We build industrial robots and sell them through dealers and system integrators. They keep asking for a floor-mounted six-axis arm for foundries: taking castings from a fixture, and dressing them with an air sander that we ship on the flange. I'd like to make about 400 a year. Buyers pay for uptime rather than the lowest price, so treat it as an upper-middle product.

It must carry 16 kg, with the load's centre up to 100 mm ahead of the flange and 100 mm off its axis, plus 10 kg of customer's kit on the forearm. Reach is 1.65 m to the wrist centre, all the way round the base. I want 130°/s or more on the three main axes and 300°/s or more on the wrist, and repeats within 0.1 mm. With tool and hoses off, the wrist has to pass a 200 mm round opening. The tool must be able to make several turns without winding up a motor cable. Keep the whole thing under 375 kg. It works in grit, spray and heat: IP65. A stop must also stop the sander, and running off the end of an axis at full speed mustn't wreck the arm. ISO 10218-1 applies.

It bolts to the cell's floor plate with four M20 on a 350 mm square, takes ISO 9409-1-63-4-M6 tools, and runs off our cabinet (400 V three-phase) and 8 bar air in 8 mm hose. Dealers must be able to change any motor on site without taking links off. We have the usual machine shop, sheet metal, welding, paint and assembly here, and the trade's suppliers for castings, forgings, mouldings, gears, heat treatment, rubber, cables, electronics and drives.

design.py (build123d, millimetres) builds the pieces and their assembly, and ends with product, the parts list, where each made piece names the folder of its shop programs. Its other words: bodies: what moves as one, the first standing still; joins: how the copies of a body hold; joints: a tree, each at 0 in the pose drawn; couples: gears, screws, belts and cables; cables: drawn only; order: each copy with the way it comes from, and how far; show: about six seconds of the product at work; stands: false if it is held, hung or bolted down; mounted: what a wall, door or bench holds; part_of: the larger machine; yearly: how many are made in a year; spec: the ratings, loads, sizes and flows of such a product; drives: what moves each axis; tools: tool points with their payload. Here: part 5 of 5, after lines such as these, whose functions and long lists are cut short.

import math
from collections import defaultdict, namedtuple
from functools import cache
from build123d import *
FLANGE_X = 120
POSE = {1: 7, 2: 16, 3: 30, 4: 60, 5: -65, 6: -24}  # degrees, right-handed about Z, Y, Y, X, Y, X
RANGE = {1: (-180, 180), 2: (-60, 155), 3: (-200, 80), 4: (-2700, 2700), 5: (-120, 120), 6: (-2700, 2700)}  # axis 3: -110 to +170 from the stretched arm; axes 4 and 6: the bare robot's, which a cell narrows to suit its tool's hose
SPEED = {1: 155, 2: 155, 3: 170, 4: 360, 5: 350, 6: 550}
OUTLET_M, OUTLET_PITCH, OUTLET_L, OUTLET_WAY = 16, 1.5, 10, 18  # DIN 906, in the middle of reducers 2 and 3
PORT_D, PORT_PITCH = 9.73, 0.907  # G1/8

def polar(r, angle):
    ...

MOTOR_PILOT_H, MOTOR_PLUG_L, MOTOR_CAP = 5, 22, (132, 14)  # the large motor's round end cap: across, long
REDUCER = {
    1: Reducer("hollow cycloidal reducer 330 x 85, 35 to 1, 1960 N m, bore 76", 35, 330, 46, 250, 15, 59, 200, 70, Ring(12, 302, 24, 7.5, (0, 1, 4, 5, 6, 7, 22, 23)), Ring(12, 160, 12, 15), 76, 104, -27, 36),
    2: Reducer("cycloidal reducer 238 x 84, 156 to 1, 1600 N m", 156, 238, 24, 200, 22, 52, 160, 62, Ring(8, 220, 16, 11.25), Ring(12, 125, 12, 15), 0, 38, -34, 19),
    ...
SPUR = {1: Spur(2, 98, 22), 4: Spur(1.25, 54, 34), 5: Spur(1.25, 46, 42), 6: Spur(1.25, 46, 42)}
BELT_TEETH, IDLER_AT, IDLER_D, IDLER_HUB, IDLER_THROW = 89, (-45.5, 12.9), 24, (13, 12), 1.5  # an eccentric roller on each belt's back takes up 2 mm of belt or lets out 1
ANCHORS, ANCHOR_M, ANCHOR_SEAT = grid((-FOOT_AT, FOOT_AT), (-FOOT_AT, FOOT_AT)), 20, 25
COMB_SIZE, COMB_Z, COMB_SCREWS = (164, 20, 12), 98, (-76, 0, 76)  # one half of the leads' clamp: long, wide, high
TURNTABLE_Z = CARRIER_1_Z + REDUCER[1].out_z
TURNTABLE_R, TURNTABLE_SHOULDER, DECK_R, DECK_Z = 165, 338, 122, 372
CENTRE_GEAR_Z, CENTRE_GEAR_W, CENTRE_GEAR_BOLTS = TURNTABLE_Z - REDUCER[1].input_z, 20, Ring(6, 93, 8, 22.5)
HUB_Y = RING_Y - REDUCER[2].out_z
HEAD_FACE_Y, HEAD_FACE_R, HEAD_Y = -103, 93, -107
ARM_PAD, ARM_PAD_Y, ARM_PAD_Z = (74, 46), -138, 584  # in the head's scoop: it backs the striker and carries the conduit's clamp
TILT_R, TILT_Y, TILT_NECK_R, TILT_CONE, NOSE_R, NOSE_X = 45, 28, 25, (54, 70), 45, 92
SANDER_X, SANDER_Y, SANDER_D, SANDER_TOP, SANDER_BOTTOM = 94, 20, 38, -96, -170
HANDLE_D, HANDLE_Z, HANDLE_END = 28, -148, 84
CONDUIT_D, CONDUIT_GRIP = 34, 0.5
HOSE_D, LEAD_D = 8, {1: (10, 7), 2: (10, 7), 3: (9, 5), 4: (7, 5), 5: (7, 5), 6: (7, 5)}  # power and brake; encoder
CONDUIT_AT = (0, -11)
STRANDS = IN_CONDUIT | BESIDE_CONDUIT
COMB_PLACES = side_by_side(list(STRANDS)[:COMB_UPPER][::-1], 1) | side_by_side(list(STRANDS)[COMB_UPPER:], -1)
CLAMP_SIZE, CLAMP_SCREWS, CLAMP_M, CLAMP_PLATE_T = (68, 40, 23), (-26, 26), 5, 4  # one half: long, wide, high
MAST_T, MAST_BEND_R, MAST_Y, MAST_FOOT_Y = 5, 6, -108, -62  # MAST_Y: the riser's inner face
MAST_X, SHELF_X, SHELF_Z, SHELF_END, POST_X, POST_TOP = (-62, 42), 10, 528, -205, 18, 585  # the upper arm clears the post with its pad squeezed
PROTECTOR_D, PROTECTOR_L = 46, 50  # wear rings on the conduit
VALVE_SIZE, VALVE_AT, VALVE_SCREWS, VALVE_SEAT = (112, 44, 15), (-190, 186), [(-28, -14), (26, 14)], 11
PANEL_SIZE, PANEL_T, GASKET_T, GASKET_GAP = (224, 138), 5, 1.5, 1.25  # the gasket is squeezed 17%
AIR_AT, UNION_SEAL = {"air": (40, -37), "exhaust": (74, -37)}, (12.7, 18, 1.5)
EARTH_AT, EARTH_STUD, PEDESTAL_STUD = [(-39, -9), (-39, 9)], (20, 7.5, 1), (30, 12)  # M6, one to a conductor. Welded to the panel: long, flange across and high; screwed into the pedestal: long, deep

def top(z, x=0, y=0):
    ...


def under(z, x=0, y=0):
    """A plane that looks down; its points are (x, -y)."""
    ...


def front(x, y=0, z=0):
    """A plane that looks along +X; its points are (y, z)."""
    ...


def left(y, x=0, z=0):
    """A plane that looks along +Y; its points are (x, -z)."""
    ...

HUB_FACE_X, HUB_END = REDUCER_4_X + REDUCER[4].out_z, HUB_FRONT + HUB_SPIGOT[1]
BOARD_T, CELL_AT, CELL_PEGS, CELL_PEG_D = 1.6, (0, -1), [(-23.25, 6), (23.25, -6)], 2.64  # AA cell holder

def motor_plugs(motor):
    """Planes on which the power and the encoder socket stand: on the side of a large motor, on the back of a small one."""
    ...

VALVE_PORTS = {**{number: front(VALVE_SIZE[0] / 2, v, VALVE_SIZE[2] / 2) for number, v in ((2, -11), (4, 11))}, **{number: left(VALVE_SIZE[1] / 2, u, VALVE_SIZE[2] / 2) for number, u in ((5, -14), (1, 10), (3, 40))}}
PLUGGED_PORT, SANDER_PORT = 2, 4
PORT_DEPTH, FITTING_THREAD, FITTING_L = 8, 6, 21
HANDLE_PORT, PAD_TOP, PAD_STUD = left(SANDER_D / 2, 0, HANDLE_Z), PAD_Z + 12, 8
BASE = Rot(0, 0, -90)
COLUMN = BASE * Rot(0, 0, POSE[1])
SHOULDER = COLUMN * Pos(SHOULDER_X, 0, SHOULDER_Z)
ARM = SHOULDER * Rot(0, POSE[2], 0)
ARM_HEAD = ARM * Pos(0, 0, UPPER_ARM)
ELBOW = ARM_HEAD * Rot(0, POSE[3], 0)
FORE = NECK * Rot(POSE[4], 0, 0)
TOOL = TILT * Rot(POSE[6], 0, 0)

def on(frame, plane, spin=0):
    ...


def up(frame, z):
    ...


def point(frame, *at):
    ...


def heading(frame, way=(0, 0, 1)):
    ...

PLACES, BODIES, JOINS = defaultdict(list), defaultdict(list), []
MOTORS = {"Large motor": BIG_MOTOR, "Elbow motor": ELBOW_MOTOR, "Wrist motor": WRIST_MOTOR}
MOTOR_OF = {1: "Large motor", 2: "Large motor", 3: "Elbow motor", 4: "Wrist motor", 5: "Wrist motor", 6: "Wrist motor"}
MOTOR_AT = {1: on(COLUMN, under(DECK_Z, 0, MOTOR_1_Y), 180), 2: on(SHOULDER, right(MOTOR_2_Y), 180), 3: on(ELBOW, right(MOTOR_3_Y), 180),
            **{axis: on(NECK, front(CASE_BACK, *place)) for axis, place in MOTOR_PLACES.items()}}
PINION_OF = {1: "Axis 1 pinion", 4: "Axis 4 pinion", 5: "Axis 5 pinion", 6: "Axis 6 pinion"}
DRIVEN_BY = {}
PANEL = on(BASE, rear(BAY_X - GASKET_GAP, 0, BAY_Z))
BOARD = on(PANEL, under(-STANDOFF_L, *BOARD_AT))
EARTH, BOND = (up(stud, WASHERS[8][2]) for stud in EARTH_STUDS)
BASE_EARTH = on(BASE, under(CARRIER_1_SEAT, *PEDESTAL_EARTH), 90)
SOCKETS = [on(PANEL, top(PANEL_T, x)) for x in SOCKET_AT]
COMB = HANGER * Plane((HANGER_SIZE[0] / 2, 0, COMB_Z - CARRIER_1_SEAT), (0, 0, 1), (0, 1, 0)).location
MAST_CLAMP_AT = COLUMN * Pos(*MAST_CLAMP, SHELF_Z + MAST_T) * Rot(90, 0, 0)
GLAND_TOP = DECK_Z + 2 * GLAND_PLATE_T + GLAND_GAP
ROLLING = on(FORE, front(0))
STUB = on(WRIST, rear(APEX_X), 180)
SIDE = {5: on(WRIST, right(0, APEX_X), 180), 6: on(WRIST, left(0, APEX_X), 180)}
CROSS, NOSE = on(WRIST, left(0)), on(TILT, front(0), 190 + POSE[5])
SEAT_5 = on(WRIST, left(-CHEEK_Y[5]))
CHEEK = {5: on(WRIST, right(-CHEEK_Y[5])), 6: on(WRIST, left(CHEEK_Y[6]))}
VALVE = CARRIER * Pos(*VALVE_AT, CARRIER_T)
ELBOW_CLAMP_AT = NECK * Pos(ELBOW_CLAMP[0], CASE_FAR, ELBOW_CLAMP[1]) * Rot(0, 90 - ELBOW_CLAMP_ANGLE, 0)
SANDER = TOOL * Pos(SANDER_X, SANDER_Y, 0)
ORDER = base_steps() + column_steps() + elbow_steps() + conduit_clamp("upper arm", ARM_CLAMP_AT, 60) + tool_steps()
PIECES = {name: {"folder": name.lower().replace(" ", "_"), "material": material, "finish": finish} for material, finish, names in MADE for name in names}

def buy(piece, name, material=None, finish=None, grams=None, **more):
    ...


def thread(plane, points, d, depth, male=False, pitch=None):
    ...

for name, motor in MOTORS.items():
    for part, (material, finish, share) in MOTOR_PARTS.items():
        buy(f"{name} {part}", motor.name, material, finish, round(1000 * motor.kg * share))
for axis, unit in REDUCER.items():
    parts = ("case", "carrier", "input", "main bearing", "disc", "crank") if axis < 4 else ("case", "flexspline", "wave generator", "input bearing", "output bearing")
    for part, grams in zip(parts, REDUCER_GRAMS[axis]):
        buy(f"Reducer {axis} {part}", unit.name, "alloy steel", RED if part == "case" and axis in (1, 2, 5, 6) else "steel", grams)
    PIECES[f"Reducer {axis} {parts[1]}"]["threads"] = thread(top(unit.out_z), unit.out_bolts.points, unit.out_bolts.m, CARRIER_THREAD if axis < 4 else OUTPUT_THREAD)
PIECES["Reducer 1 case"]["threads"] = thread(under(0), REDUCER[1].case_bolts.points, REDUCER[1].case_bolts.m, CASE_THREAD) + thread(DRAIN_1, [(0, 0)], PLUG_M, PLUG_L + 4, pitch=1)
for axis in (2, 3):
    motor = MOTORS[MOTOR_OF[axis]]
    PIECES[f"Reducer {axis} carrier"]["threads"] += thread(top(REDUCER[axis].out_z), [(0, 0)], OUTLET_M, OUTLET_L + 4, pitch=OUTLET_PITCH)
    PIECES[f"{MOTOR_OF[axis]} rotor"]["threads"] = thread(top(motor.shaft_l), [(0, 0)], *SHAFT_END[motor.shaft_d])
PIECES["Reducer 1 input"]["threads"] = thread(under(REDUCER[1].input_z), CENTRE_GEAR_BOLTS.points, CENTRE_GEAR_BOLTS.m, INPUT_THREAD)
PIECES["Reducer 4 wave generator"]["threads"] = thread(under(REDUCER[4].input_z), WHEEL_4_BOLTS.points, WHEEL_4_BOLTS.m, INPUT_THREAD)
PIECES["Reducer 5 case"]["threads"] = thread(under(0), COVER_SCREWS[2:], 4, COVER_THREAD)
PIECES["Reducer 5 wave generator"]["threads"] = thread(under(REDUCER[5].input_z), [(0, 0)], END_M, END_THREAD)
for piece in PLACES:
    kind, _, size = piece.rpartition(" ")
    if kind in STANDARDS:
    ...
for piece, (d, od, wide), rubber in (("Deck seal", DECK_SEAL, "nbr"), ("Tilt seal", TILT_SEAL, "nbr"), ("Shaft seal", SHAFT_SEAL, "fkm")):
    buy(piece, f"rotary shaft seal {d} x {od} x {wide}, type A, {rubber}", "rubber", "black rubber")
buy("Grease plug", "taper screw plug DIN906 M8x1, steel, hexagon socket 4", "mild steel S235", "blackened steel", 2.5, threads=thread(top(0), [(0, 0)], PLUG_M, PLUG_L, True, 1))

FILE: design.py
buy("Outlet plug", "taper screw plug DIN906 M16x1.5, steel, hexagon socket 8", "mild steel S235", "blackened steel", 12, threads=thread(top(0), [(0, 0)], OUTLET_M, OUTLET_L, True, OUTLET_PITCH))
buy("Stop pad", "polyurethane stop pad 80 x 30 x 40, 92 Shore A, bonded to a 4 mm steel plate, for two M6", "polyurethane on steel", "black plastic", 175)
buy("Elbow buffer", "polyurethane stop pad 30 x 30 x 30, 92 Shore A, bonded to a 4 mm steel plate, for one M6", "polyurethane on steel", "black plastic", 55)
buy("Driving mitre gear", "hardened and lapped mitre gear, module 1.25, 26 teeth, bore ground to 20 H6, soft hub with 3 mm pin holes", "alloy steel", "steel", 35)
buy("Driven mitre gear", "hardened and lapped mitre gear, module 1.25, 26 teeth, bore 10, soft hub with 3 mm pin holes", "alloy steel", "steel", 40)
buy("Small mitre gear", "hardened and lapped mitre gear, module 1.25, 18 teeth, bore 8, soft hub with 3 mm pin holes", "alloy steel", "steel", 14)
buy("Flanged pulley", "timing pulley 3GT, 36 teeth, 9 mm belt, two flanges, finished bore 12 with DIN 6885 keyway and 17 x 3 recess", "steel C45", "blackened steel", 72)
buy("Plain pulley", "timing pulley 3GT, 36 teeth, 9 mm belt, no flanges, finished bore 12 with DIN 6885 keyway and 17 x 3 recess", "steel C45", "blackened steel", 65)
buy("Belt", "timing belt round-tooth 3GT 3 mm, 9 wide, endless, 267 long, 89 teeth", "rubber", "black rubber", flexible=True)
for piece, grams in (("Idler hub", 9), ("Idler roller", 24)):
    buy(piece, "eccentric belt tension roller 24 x 10.5 on a sealed needle bearing, throw 1.5, for M4", "bearing steel", "ground steel", grams)
buy("Motor socket", "heavy-duty bulkhead socket, size 10B, 18 poles 500 V 16 A and earth", "aluminium", "grey paint", 190)
buy("Signal socket", "heavy-duty bulkhead socket, size 10B, 42 poles 250 V 10 A", "aluminium", "grey paint", 190)
buy("Air union", "push-in bulkhead union M12, 8 mm tube, 10 bar", "brass", "nickel", 25, threads=thread(top(0), [(0, 0)], 12, 18, True))
buy("Anchor bolt", "socket cap screw M20 for the floor plate, class 8.8", "steel 8.8", "blackened steel", 160, hosted=True, threads=thread(top(0), [(0, 0)], ANCHOR_M, ANCHOR_SEAT, True, 2.5))  # drawn without the 30 mm that go into the floor plate
buy("Union nut", "ISO4035 M12")
buy("Union seal", "bonded seal M12, 12.7 x 18 x 1.5, nitrile, 400 bar", "mild steel S235", "zinc steel", 1.1)  # its lip is drawn as part of its ring
buy("Earth stud", "weld stud M6 x 20, ISO 13918 PT, steel 4.8, copper plated", "mild steel S235", "copper", 3.7, threads=thread(top(EARTH_STUD[0]), [(0, 0)], 6, EARTH_STUD[0] - 2, True))
buy("Spring washer", "spring lock washer M6, DIN 127 B, 6.1 x 11.8 x 1.6", "spring steel", "zinc steel", 0.8)  # drawn pressed flat, without its slit
buy("Earth terminal", "tinned tubular cable lug M6, 4 mm2", "copper, tinned", "tin", 2)
buy("Board spacer", "round spacer M3 x 10, bore 3.2, outside 6, nylon", "pa6", "natural white nylon", 0.3)
buy("Gland spacer", "round spacer M6 x 7, bore 6.4, outside 10, steel", "mild steel S235", "zinc steel", 2.5)
buy("Valve", "pneumatic solenoid valve 5/2, spring return, G1/8, 24 V DC 3 W, flat body", "aluminium", "aluminium", 210, threads=[t for port in VALVE_PORTS.values() for t in thread(port, [(0, 0)], PORT_D, PORT_DEPTH, pitch=PORT_PITCH)])
buy("Push-in fitting", "push-in pneumatic fitting G1/8, 8 mm tube, straight, 10 bar", "brass", "nickel", 16, threads=thread(top(0), [(0, 0)], PORT_D, FITTING_THREAD, True, PORT_PITCH))
buy("Port plug", "screw plug DIN908 G1/8 with sealing ring, hexagon socket 5", "brass", "nickel", 6, threads=thread(top(0), [(0, 0)], PORT_D, FITTING_THREAD, True, PORT_PITCH))
AIR_SANDER = "pneumatic angle sander, vane motor 200 W, 6.3 bar, 12000 rpm"
buy("Sander body", AIR_SANDER, "aluminium", "#7a1f2a paint", 330, threads=thread(HANDLE_PORT, [(0, 0)], 12, 11))
buy("Sander handle", AIR_SANDER, "aluminium", "black plastic", 70, threads=thread(HANDLE_PORT, [(0, 0)], 12, 9, True))
buy("Sander spindle", AIR_SANDER, "steel", "steel", 110, threads=thread(under(PAD_TOP), [(0, 0)], 6, PAD_STUD + 2))
buy("Sander pad", "sanding pad 60 mm with M6 stud", "polyurethane", "yellow plastic", 25, threads=thread(under(PAD_TOP), [(0, 0)], 6, PAD_STUD, True))


# ---- Motion
def hinge(name, fixed, moves, frame, axis=0):
    limits = {"range": [end - POSE[axis] for end in RANGE[axis]]} if axis else {}
    return {"name": name, "type": "hinge", "on": fixed, "moves": moves, "at": point(frame, 0, 0, 0), "axis": heading(frame), **limits}


def couple(follows, drive, follower, driver, **how):
    return {"follows": follows, "drive": drive, "between": [follower, driver], **how}


def spur_couple(axis, follows, drive, wheel, way=-1):
    return couple(follows, drive, f"{PINION_OF[axis]}-1", wheel, ratio=way * SPUR[axis].wheel / SPUR[axis].pinion)


JOINTS = [
    hinge("axis 1", "base", "column", up(BASE, TURNTABLE_Z), 1), hinge("axis 2", "column", "upper arm", on(SHOULDER, left(HUB_Y)), 2), hinge("axis 3", "upper arm", "elbow", on(ARM_HEAD, left(HEAD_Y)), 3),
    hinge("axis 4", "elbow", "forearm", up(ROLLING, HUB_FACE_X), 4), hinge("axis 5", "forearm", "tilt", CROSS, 5), hinge("axis 6", "tilt", "flange", on(TOOL, front(NOSE_X)), 6),
    hinge("centre gear", "column", "centre gear", on(COLUMN, under(CENTRE_GEAR_Z))), hinge("wheel 4", "elbow", "wheel 4", ROLLING),
    *(hinge(f"rotor {axis}", body, f"rotor {axis}", MOTOR_AT[axis]) for axis, body in ((1, "column"), (2, "column"), (3, "elbow"), (4, "elbow"))),
    # Rotors 5 and 6 each have one axis, and turn by the sum of the forearm's roll and their own shaft's turn. Two hinges in a row, with the front bearing between them, add these up
    *(hinge(f"rotor {axis} roll", "elbow", f"rotor {axis} bearing", MOTOR_AT[axis]) for axis in (5, 6)),
    *(hinge(f"rotor {axis}", f"rotor {axis} bearing", f"rotor {axis}", MOTOR_AT[axis]) for axis in (5, 6)),
    hinge("tube", "forearm", "tube", STUB), hinge("shaft", "forearm", "shaft", STUB), *(hinge(f"side shaft {axis}", "forearm", f"side shaft {axis}", SIDE[axis]) for axis in SIDE),
    *(hinge(f"idler {axis}", "forearm", f"idler {axis}", CHEEK[axis] * Pos(*IDLER_AT)) for axis in CHEEK),
    hinge("wave 5", "forearm", "wave 5", SEAT_5), hinge("cross shaft", "tilt", "cross shaft", CROSS), hinge("nose shaft", "tilt", "nose shaft", NOSE), hinge("pad", "flange", "pad", up(SANDER, SANDER_BOTTOM)),
]
COUPLES = [
    couple("centre gear", "axis 1", "Reducer 1 input-1", "Reducer 1 carrier-1", ratio=REDUCER[1].ratio, unit=True), spur_couple(1, "rotor 1", "centre gear", "Centre gear-1"),
    couple("rotor 2", "axis 2", "Reducer 2 input-1", "Reducer 2 carrier-1", ratio=-REDUCER[2].ratio, unit=True),
    couple("rotor 3", "axis 3", "Reducer 3 input-1", "Reducer 3 carrier-1", ratio=REDUCER[3].ratio, unit=True),
    *(couple(body, f"axis {axis}", f"Reducer {axis} wave generator-1", f"Reducer {axis} flexspline-1", ratio=-REDUCER[axis].ratio, unit=True) for axis, body in ((4, "wheel 4"), (5, "wave 5"), (6, "nose shaft"))),
    spur_couple(4, "rotor 4", "wheel 4", "Axis 4 wheel-1"),
    couple("side shaft 5", "wave 5", "Flanged pulley-1", "Plain pulley-1", belt="Belt-1"), couple("tube", "side shaft 5", "Driving mitre gear-1", "Driven mitre gear-1", ratio=-1),
    # The cross shaft also turns once with each turn of axis 5, and motor 6 follows that; a couple has one driver, so this share is left out
    couple("cross shaft", "nose shaft", "Small mitre gear-3", "Small mitre gear-4", ratio=-1), couple("side shaft 6", "cross shaft", "Flanged pulley-2", "Plain pulley-2", belt="Belt-2"),
    couple("shaft", "side shaft 6", "Small mitre gear-1", "Small mitre gear-2", ratio=-1),
    *(couple(f"idler {axis}", f"side shaft {axis}", f"Idler roller-{k}", f"Flanged pulley-{k}", belt=f"Belt-{k}", crossed=True) for k, axis in enumerate(CHEEK, 1)),
    *(spur_couple(axis, f"rotor {axis} roll", "axis 4", f"Axis {axis} wheel-1") for axis in (5, 6)),
    *(spur_couple(axis, f"rotor {axis}", body, f"Axis {axis} wheel-1", 1) for axis, body in ((5, "tube"), (6, "shaft"))),
]
TORQUE = {1: (1250, 3100), 2: (1300, 3200), 3: (412, 1030), 4: (76, 216), 5: (44, 96), 6: (33, 73)}  # rated and peak: the lesser of motor x ratio x efficiency and the reducer's rating
# Motor 5 also turns with axis 4, and motor 6 with axes 4 and 5, of which only the first is named
DRIVES = [{"joint": f"axis {axis}", "by": DRIVEN_BY[axis], "rated": rated, "peak": peak, "speed": SPEED[axis], "brake": True, **({"with": "axis 4"} if axis > 4 else {})} for axis, (rated, peak) in TORQUE.items()]
DRIVES.append({"joint": "pad", "by": ["Sander body-1", "Sander spindle-1"], "rated": 0.3, "peak": 0.6, "speed": 72000})


# ---- Harness
def via(body, frame, at, way):
    return [body, point(frame, *at), heading(frame, way)]


def into_plug(axis, which, body):
    socket = on(MOTOR_AT[axis], motor_plugs(MOTORS[MOTOR_OF[axis]])[which])
    return via(body, socket, (0, 0, MOTOR_PLUG_L), (0, 0, -1))


def cable(d, finish, *through):
    return {"d": d, "finish": finish, "through": list(through)}


def threaded(body, frame, *points):
    """Points along a smooth way; the first and the last only say where it comes from and goes to."""
    return [via(body, frame, at, Vector(after) - Vector(before)) for before, at, after in zip(points, points[1:], points[2:])]


def at_port(number, way):
    return via("elbow", on(VALVE, VALVE_PORTS[number]), (0, 0, FITTING_L), (0, 0, way))


AHEAD, BACK, RISING, SINKING = (1, 0, 0), (-1, 0, 0), (0, 0, 1), (0, 0, -1)
SOCKET_BACK, UNION_BACK, CONDUIT_END, BLUE = -16, PANEL_T + UNION_SEAL[2] - 18, 30, "#3f86d8 plastic"
BOARD_PLUGS = {"cabinet": (0, -22), 1: (-24, 22), 2: (-8, 22), "conduit": (16, 22)}
BOARD_PLUG_H = 10
POWER_POLES = {1: (6, -22), 2: (-6, -22), 3: (6, 9), 4: (-6, 9), 5: (6, 22), 6: (-6, 22)}  # where each power lead leaves the motor socket
BASE_LOOP, LOOP_SAG, LOOP_RISE = [((120, 5), (0, -1, 0)), ((120, -60), (0, -1, 0)), ((58, -120), BACK)], 12, 48  # each strand's slack round axis 1, a little under its place in the comb
LINE_PLUG = [(549, -8, 42), (545, -26, 43)]

ARM_WAY = [(0, -165, 100), *((0, ARM_PAD_Y - CLAMP_SIZE[2], z) for z in (250, 530, 630, 730))]  # straight through the upper arm's clamp, which parts the two loops
HUB_LOOP = [(30, -310, 546), (156, -326, 526), (272, -239, 558)]  # the slack between mast and hub, which axis 2 takes up as the arm leans forward
ELBOW_LOOP = [(-45, -158, 62), (-130, -149, 115), (-234, -130, 127), (-331, -97, 98), (-403, -36, 45), (-426, 57, 3), (-372, 146, 4), (-283, 173, 49), (-199, 144, 114), (-130, 118, 176)]
BUNDLE = [((38, 116, 172), 180), ((-20, 112, 118), 270), ((-115, 84, 122), 270), ((-205, 66, 125), 270)]  # the leads' way back from the conduit's end: place and turn
IN_BUNDLE = ["air", "valve", "exhaust", (3, 1), (4, 0), (4, 1), (5, 0), (5, 1), (6, 0), (6, 1)]  # round motor 3's power lead
TO_MOTOR = {  # the leads' ways to their motors
    (1, 0): [(-35, 20, 465), (-125, 32, 488), (-165, 84, 490)], (1, 1): [(-50, 10, 495), (-125, 35, 528), (-155, 88, 532)],
    (2, 0): [(35, 22, 510), (125, 80, 592)], (2, 1): [(45, 8, 500), (130, 110, 595)],
    (3, 0): [(-265, 66, 70), (-205, 80, 3)], (3, 1): [(-262, 92, 66), (-200, 116, 3)],
    (4, 0): [(-268, 72, 112), (-300, 34, 113)], (4, 1): [(-262, 60, 105), (-296, 26, 135)],
    (5, 0): [(-262, 50, 122), (-296, 48, 160)], (5, 1): [(-280, 60, 140), (-312, 56, 196)],
    (6, 0): [(-268, 34, 148), (-300, -10, 188)], (6, 1): [(-290, 42, 165), (-318, -2, 222)],
}


def across_axis_1(name):
    """From the comb, round a loop in the base and up the guard tube to the gland."""
    (x, y), z = STRANDS[name].at, COMB_Z + COMB_PLACES[name] - LOOP_SAG
    comb = [via("base", COMB, (COMB_PLACES[name], COMB_SIZE[2], side * COMB_SIZE[1] / 2), SINKING) for side in (1, -1)]
    loop = [via("base", BASE, (*at, z), way) for at, way in [*BASE_LOOP, ((x, y - LOOP_RISE), (0, 1, 0))]]
    return [*comb, *loop, via("base", BASE, (x, y, z + LOOP_RISE), RISING), *(via("column", COLUMN, (x, y, level), RISING) for level in (DECK_Z, GLAND_TOP))]


def in_bundle(name, count=len(BUNDLE)):
    """From the conduit's end, back under the wrist motors."""
    across, along = polar(11, 36 * IN_BUNDLE.index(name)) if name in IN_BUNDLE else (0, 0)
    mouth = via("elbow", ELBOW_CLAMP_AT, (across, CLAMP_SIZE[2] + along, CONDUIT_END), RISING)
    return [mouth, *(via("elbow", ELBOW * Pos(*at) * Rot(0, angle, 0), (across, along, 0), RISING) for at, angle in BUNDLE[:count])]


def from_board(axis):
    """The encoder leads of axes 3 to 6 lie side by side in one plug."""
    (x, y), aside = (BOARD_PLUGS[axis], 0) if axis < 3 else (BOARD_PLUGS["conduit"], (axis - 4.5) * LEAD_D[axis][1])
    return via("base", BOARD, (x + aside, y, BOARD_T + BOARD_PLUG_H), RISING)


def from_socket(k, *at):
    return via("base", SOCKETS[k], (*at, SOCKET_BACK), SINKING)


def onward(body, frame, start, points, end):
    """Joins two ends by a smooth way through points."""
    local = lambda stop: tuple((frame.inverse() * Pos(*stop[1])).position)
    return [*start, *threaded(body, frame, local(start[-1]), *points, local(end)), end]


def to_gland(axis, which):
    return [from_board(axis) if which else from_socket(0, *POWER_POLES[axis]), *across_axis_1((axis, which))]


def motor_lead(axis, which):
    body, frame = ("column", COLUMN) if axis < 3 else ("elbow", ELBOW)
    start = to_gland(axis, which) if axis < 3 else in_bundle((axis, which))
    return cable(LEAD_D[axis][which], "black rubber", *onward(body, frame, start, TO_MOTOR[axis, which], into_plug(axis, which, body)))


def through_clamp(body, clamp, *heights):
    return [via(body, clamp, (0, CLAMP_SIZE[2], z), RISING) for z in heights]


def into_lug(lug):
    return via("base", lug, (24, 0, 3.4), BACK)


def protector(body, frame, before, at, after):
    way = (Vector(after) - Vector(before)).normalized()
    return cable(PROTECTOR_D, "black plastic", *(via(body, frame, Vector(at) + way * (side * PROTECTOR_L / 2), way) for side in (-1, 1)))


def hose_tie(body, frame, *points):
    return cable(2.5, "white plastic", *threaded(body, frame, points[-1], *points, *points[:2]))


MAST_RUN, CONDUIT_BEND = SHELF_Z + MAST_T + CLAMP_SIZE[2], 3 * CONDUIT_D
CONDUIT = [*(via("column", COLUMN, (*CONDUIT_AT, z), RISING) for z in (DECK_Z, GLAND_TOP)), via("column", COLUMN, (-8, CONDUIT_AT[1], MAST_RUN - CONDUIT_BEND), RISING),
           *onward("column", COLUMN, through_clamp("column", MAST_CLAMP_AT, -68, 20), HUB_LOOP, via("upper arm", ARM, ARM_WAY[0], RISING)),
           *threaded("upper arm", ARM, *ARM_WAY), *threaded("elbow", ELBOW, *ELBOW_LOOP), *through_clamp("elbow", ELBOW_CLAMP_AT, -CONDUIT_END, CONDUIT_END)]

# Rails, all from the cabinet through the two sockets in the base:
#   400 V three-phase from each axis's servo drive, 16 A peak on axes 1 and 2, 10 A on axis 3, 6 A on axes 4 to 6: motor socket, power lead (4 x 1.5 mm2; 4 x 0.75 at the wrist), motor.
#     Axis 1 has no buffers: the safety module watches its range. The cabinet has the fuses, the main contactor that stays off after a loss of supply, and the drives' overload trips.
#   24 V DC 4 A for the six brakes, from the safety module, whose two stop channels cut the drives and drop the brakes: signal socket, a pair in each power lead, brake.
#   5 V DC 1.2 A and the data pairs of the six absolute encoders and winding sensors: signal socket, encoder board, encoder lead, motor. The board's 3.6 V cell keeps the turn counts.
#   24 V DC 0.13 A for the tool's valve, which the stop channels cut too, so that the sander stops: signal socket, conduit, valve lead.
#   Air at 8 bar, which leaves 6.3 at the sander at 400 l/min: bulkhead union, conduit, valve port 1, port 4, hose, sander. Exhaust 5 is piped out through a second union; 3 hangs free.
#   Earth: motor socket to the panel's first stud, and from its second to the pedestal's, one lug on each and all on bare metal, and a core of each power lead to its motor's case.
# Across axis 1 the leads and hoses hang singly between comb and gland, each with 0.65 m or more of cable that is rated for 360 degrees of twist a metre. The conduit's two mouths are potted.
# The leads of axes 3 to 6, the valve's lead and two hoses fill 56% of the conduit. Only the valve's is drawn inside it, and the brake pairs' way from the signal socket is left out
CABLES = [
    cable(CONDUIT_D, "black plastic", *CONDUIT), protector("upper arm", ARM, *ARM_WAY[2:5]), protector("elbow", ELBOW, *ELBOW_LOOP[3:6]),
    *(motor_lead(axis, which) for axis in MOTOR_AT for which in (0, 1)),
    cable(9, "grey plastic", from_socket(1, 0, -15), via("base", BOARD, (*BOARD_PLUGS["cabinet"], BOARD_T + BOARD_PLUG_H), SINKING)),
    *(cable(LEAD_D[axis][which], "black rubber", *to_gland(axis, which)) for axis in (3, 4, 5, 6) for which in (0, 1)),
    *(cable(HOSE_D, BLUE, via("base", PANEL, (*at, UNION_BACK), SINKING), *across_axis_1(name)) for name, at in AIR_AT.items()),
    cable(4, "green plastic", from_socket(0, 10, -4), via("base", PANEL, (-52, -36, -46), (0.6, -0.8, 0)), via("base", PANEL, (-39, -48, -20), RISING), into_lug(EARTH)),
    cable(4, "green plastic", via("base", BOND, (24, 0, 3.4), AHEAD), via("base", PANEL, (-39, 48, -20), SINKING), via("base", BASE, (-120, 10, 140), (1, -0.6, 0.2)), via("base", BASE, (-70, -52, 180), (0.7, 0, 0.7)), into_lug(BASE_EARTH)),
    *(cable(HOSE_D, BLUE, *onward("elbow", ELBOW, in_bundle(name), [(-300, y + 100, 112), (-350, y + 40, 112), (-340, y, 165), (x - 50, y - 18, 256)], at_port(port, -1))) for name, port, x, y in (("exhaust", 5, -204, -54), ("air", 1, -180, -66))),
    cable(STRANDS["valve"].d, "black rubber", from_socket(1, 0, 15), *across_axis_1("valve")[:-1], *CONDUIT[2:-1],
          *onward("elbow", ELBOW, in_bundle("valve"), [(-295, 45, 125), (-332, -30, 140), (-322, -84, 170)], via("elbow", VALVE, (-VALVE_SIZE[0] / 2, 0, VALVE_SIZE[2] / 2), AHEAD))),
    cable(HOSE_D, BLUE, at_port(3, 1), *threaded("elbow", ELBOW, (-150, -90, 229), (-150, -125, 264), (-147, -161, 232), (-140, -173, 168), (-118, -180, 95), (-105, -182, 60))),
    cable(HOSE_D, BLUE, at_port(SANDER_PORT, 1), *threaded("elbow", ELBOW, (-113, -90, 197), (-84, -85, 262), (-20, -10, 300), (80, 50, 285), (170, 75, 225), (215, 60, 185)),
          *threaded("forearm", FORE, (170, 70, -45), (225, 20, -56), (270, -40, -34), (305, -44, 18), (339, -16, 43), (365, 18, 40), (400, 38, 26), (440, 50, 0), (485, 44, -40), (535, 28, -62), (600, 18, -72), (660, 15, -65)),
          *threaded("flange", TOOL, (-30, 45, -70), (20, 45, -72), (75, 42, -68), (104, -5, -68), (122, -42, -80), (143, -15, -100), (136, 60, -103), (108, 112, -125), (94, 110, -148)), via("flange", TOOL, (SANDER_X, HANDLE_END, HANDLE_Z), (0, -1, 0))),
    hose_tie("forearm", FORE, *((365, *polar(49 if k == 0 else 38.5, 66 + 45 * k)) for k in range(8))),
    hose_tie("flange", TOOL, *((x, y, -62) for x, y in ((132, -14), (132, 14), (129, 22), (121, 22), (118, 14), (118, -14), (121, -22), (129, -22)))),
    # A spare line with its coupling, coiled at the wrist; its ties are left off
    cable(14, "grey plastic", *(via("forearm", FORE, at, Vector(LINE_PLUG[1]) - Vector(LINE_PLUG[0])) for at in LINE_PLUG)),
    cable(4, "red plastic", *threaded("forearm", FORE, *LINE_PLUG, (537, -70, 47), (572, -108, 24), (627, -122, 5), (656, -112, 5), (642, -92, 12), (599, -86, 14), (566, -98, 8), (590, -126, -4),
                                      (636, -112, -10), (610, -88, -8), (556, -87, -4), (512, -80, 0), (470, -46, 0), (440, -40, 0))),
]

product = {
    "name": "Six-axis foundry robot, 16 kg, 1.65 m, with air sander",
    "yearly": 400,
    "pieces": PIECES,
    "bodies": dict(BODIES),
    "joins": JOINS,
    "joints": JOINTS,
    "couples": COUPLES,
    "drives": DRIVES,
    "tools": [{"on": "Tool flange-1", "at": point(TOOL, FLANGE_X, 0, 0), "payload_kg": 16}],
    "cables": CABLES,
    "order": ORDER,
    "show": [
        {"move": {"axis 1": 10, "axis 6": 8, "pad": 1440}, "seconds": 1},
        {"move": {"axis 1": -12, "axis 2": 4, "axis 3": -6, "axis 6": -8, "pad": 3600}, "seconds": 1.2},
        {"move": {"axis 1": -60, "axis 2": -35, "axis 3": -25, "axis 4": -60, "axis 5": 130, "axis 6": 90}, "seconds": 1.8},
        {"move": {"axis 1": 0, "axis 2": 0, "axis 3": 0, "axis 4": 0, "axis 5": 0, "axis 6": 0}, "seconds": 2},
    ],
    "stands": False,
    "mounted": ["Base-1"],
    "part_of": "robot cell with its floor plate",
    # The faces under the gland, the gear case and the belt covers, and the gaps round the cheeks' two flanges, are closed with flange sealant, which isn't drawn
    "spec": {"grams": 337000, "volts": 400, "ip": 65, "loads": [{"in": "Valve-1", "bar": 8}], "mates": [["Tool flange-1", "PCD 63"]]},
}
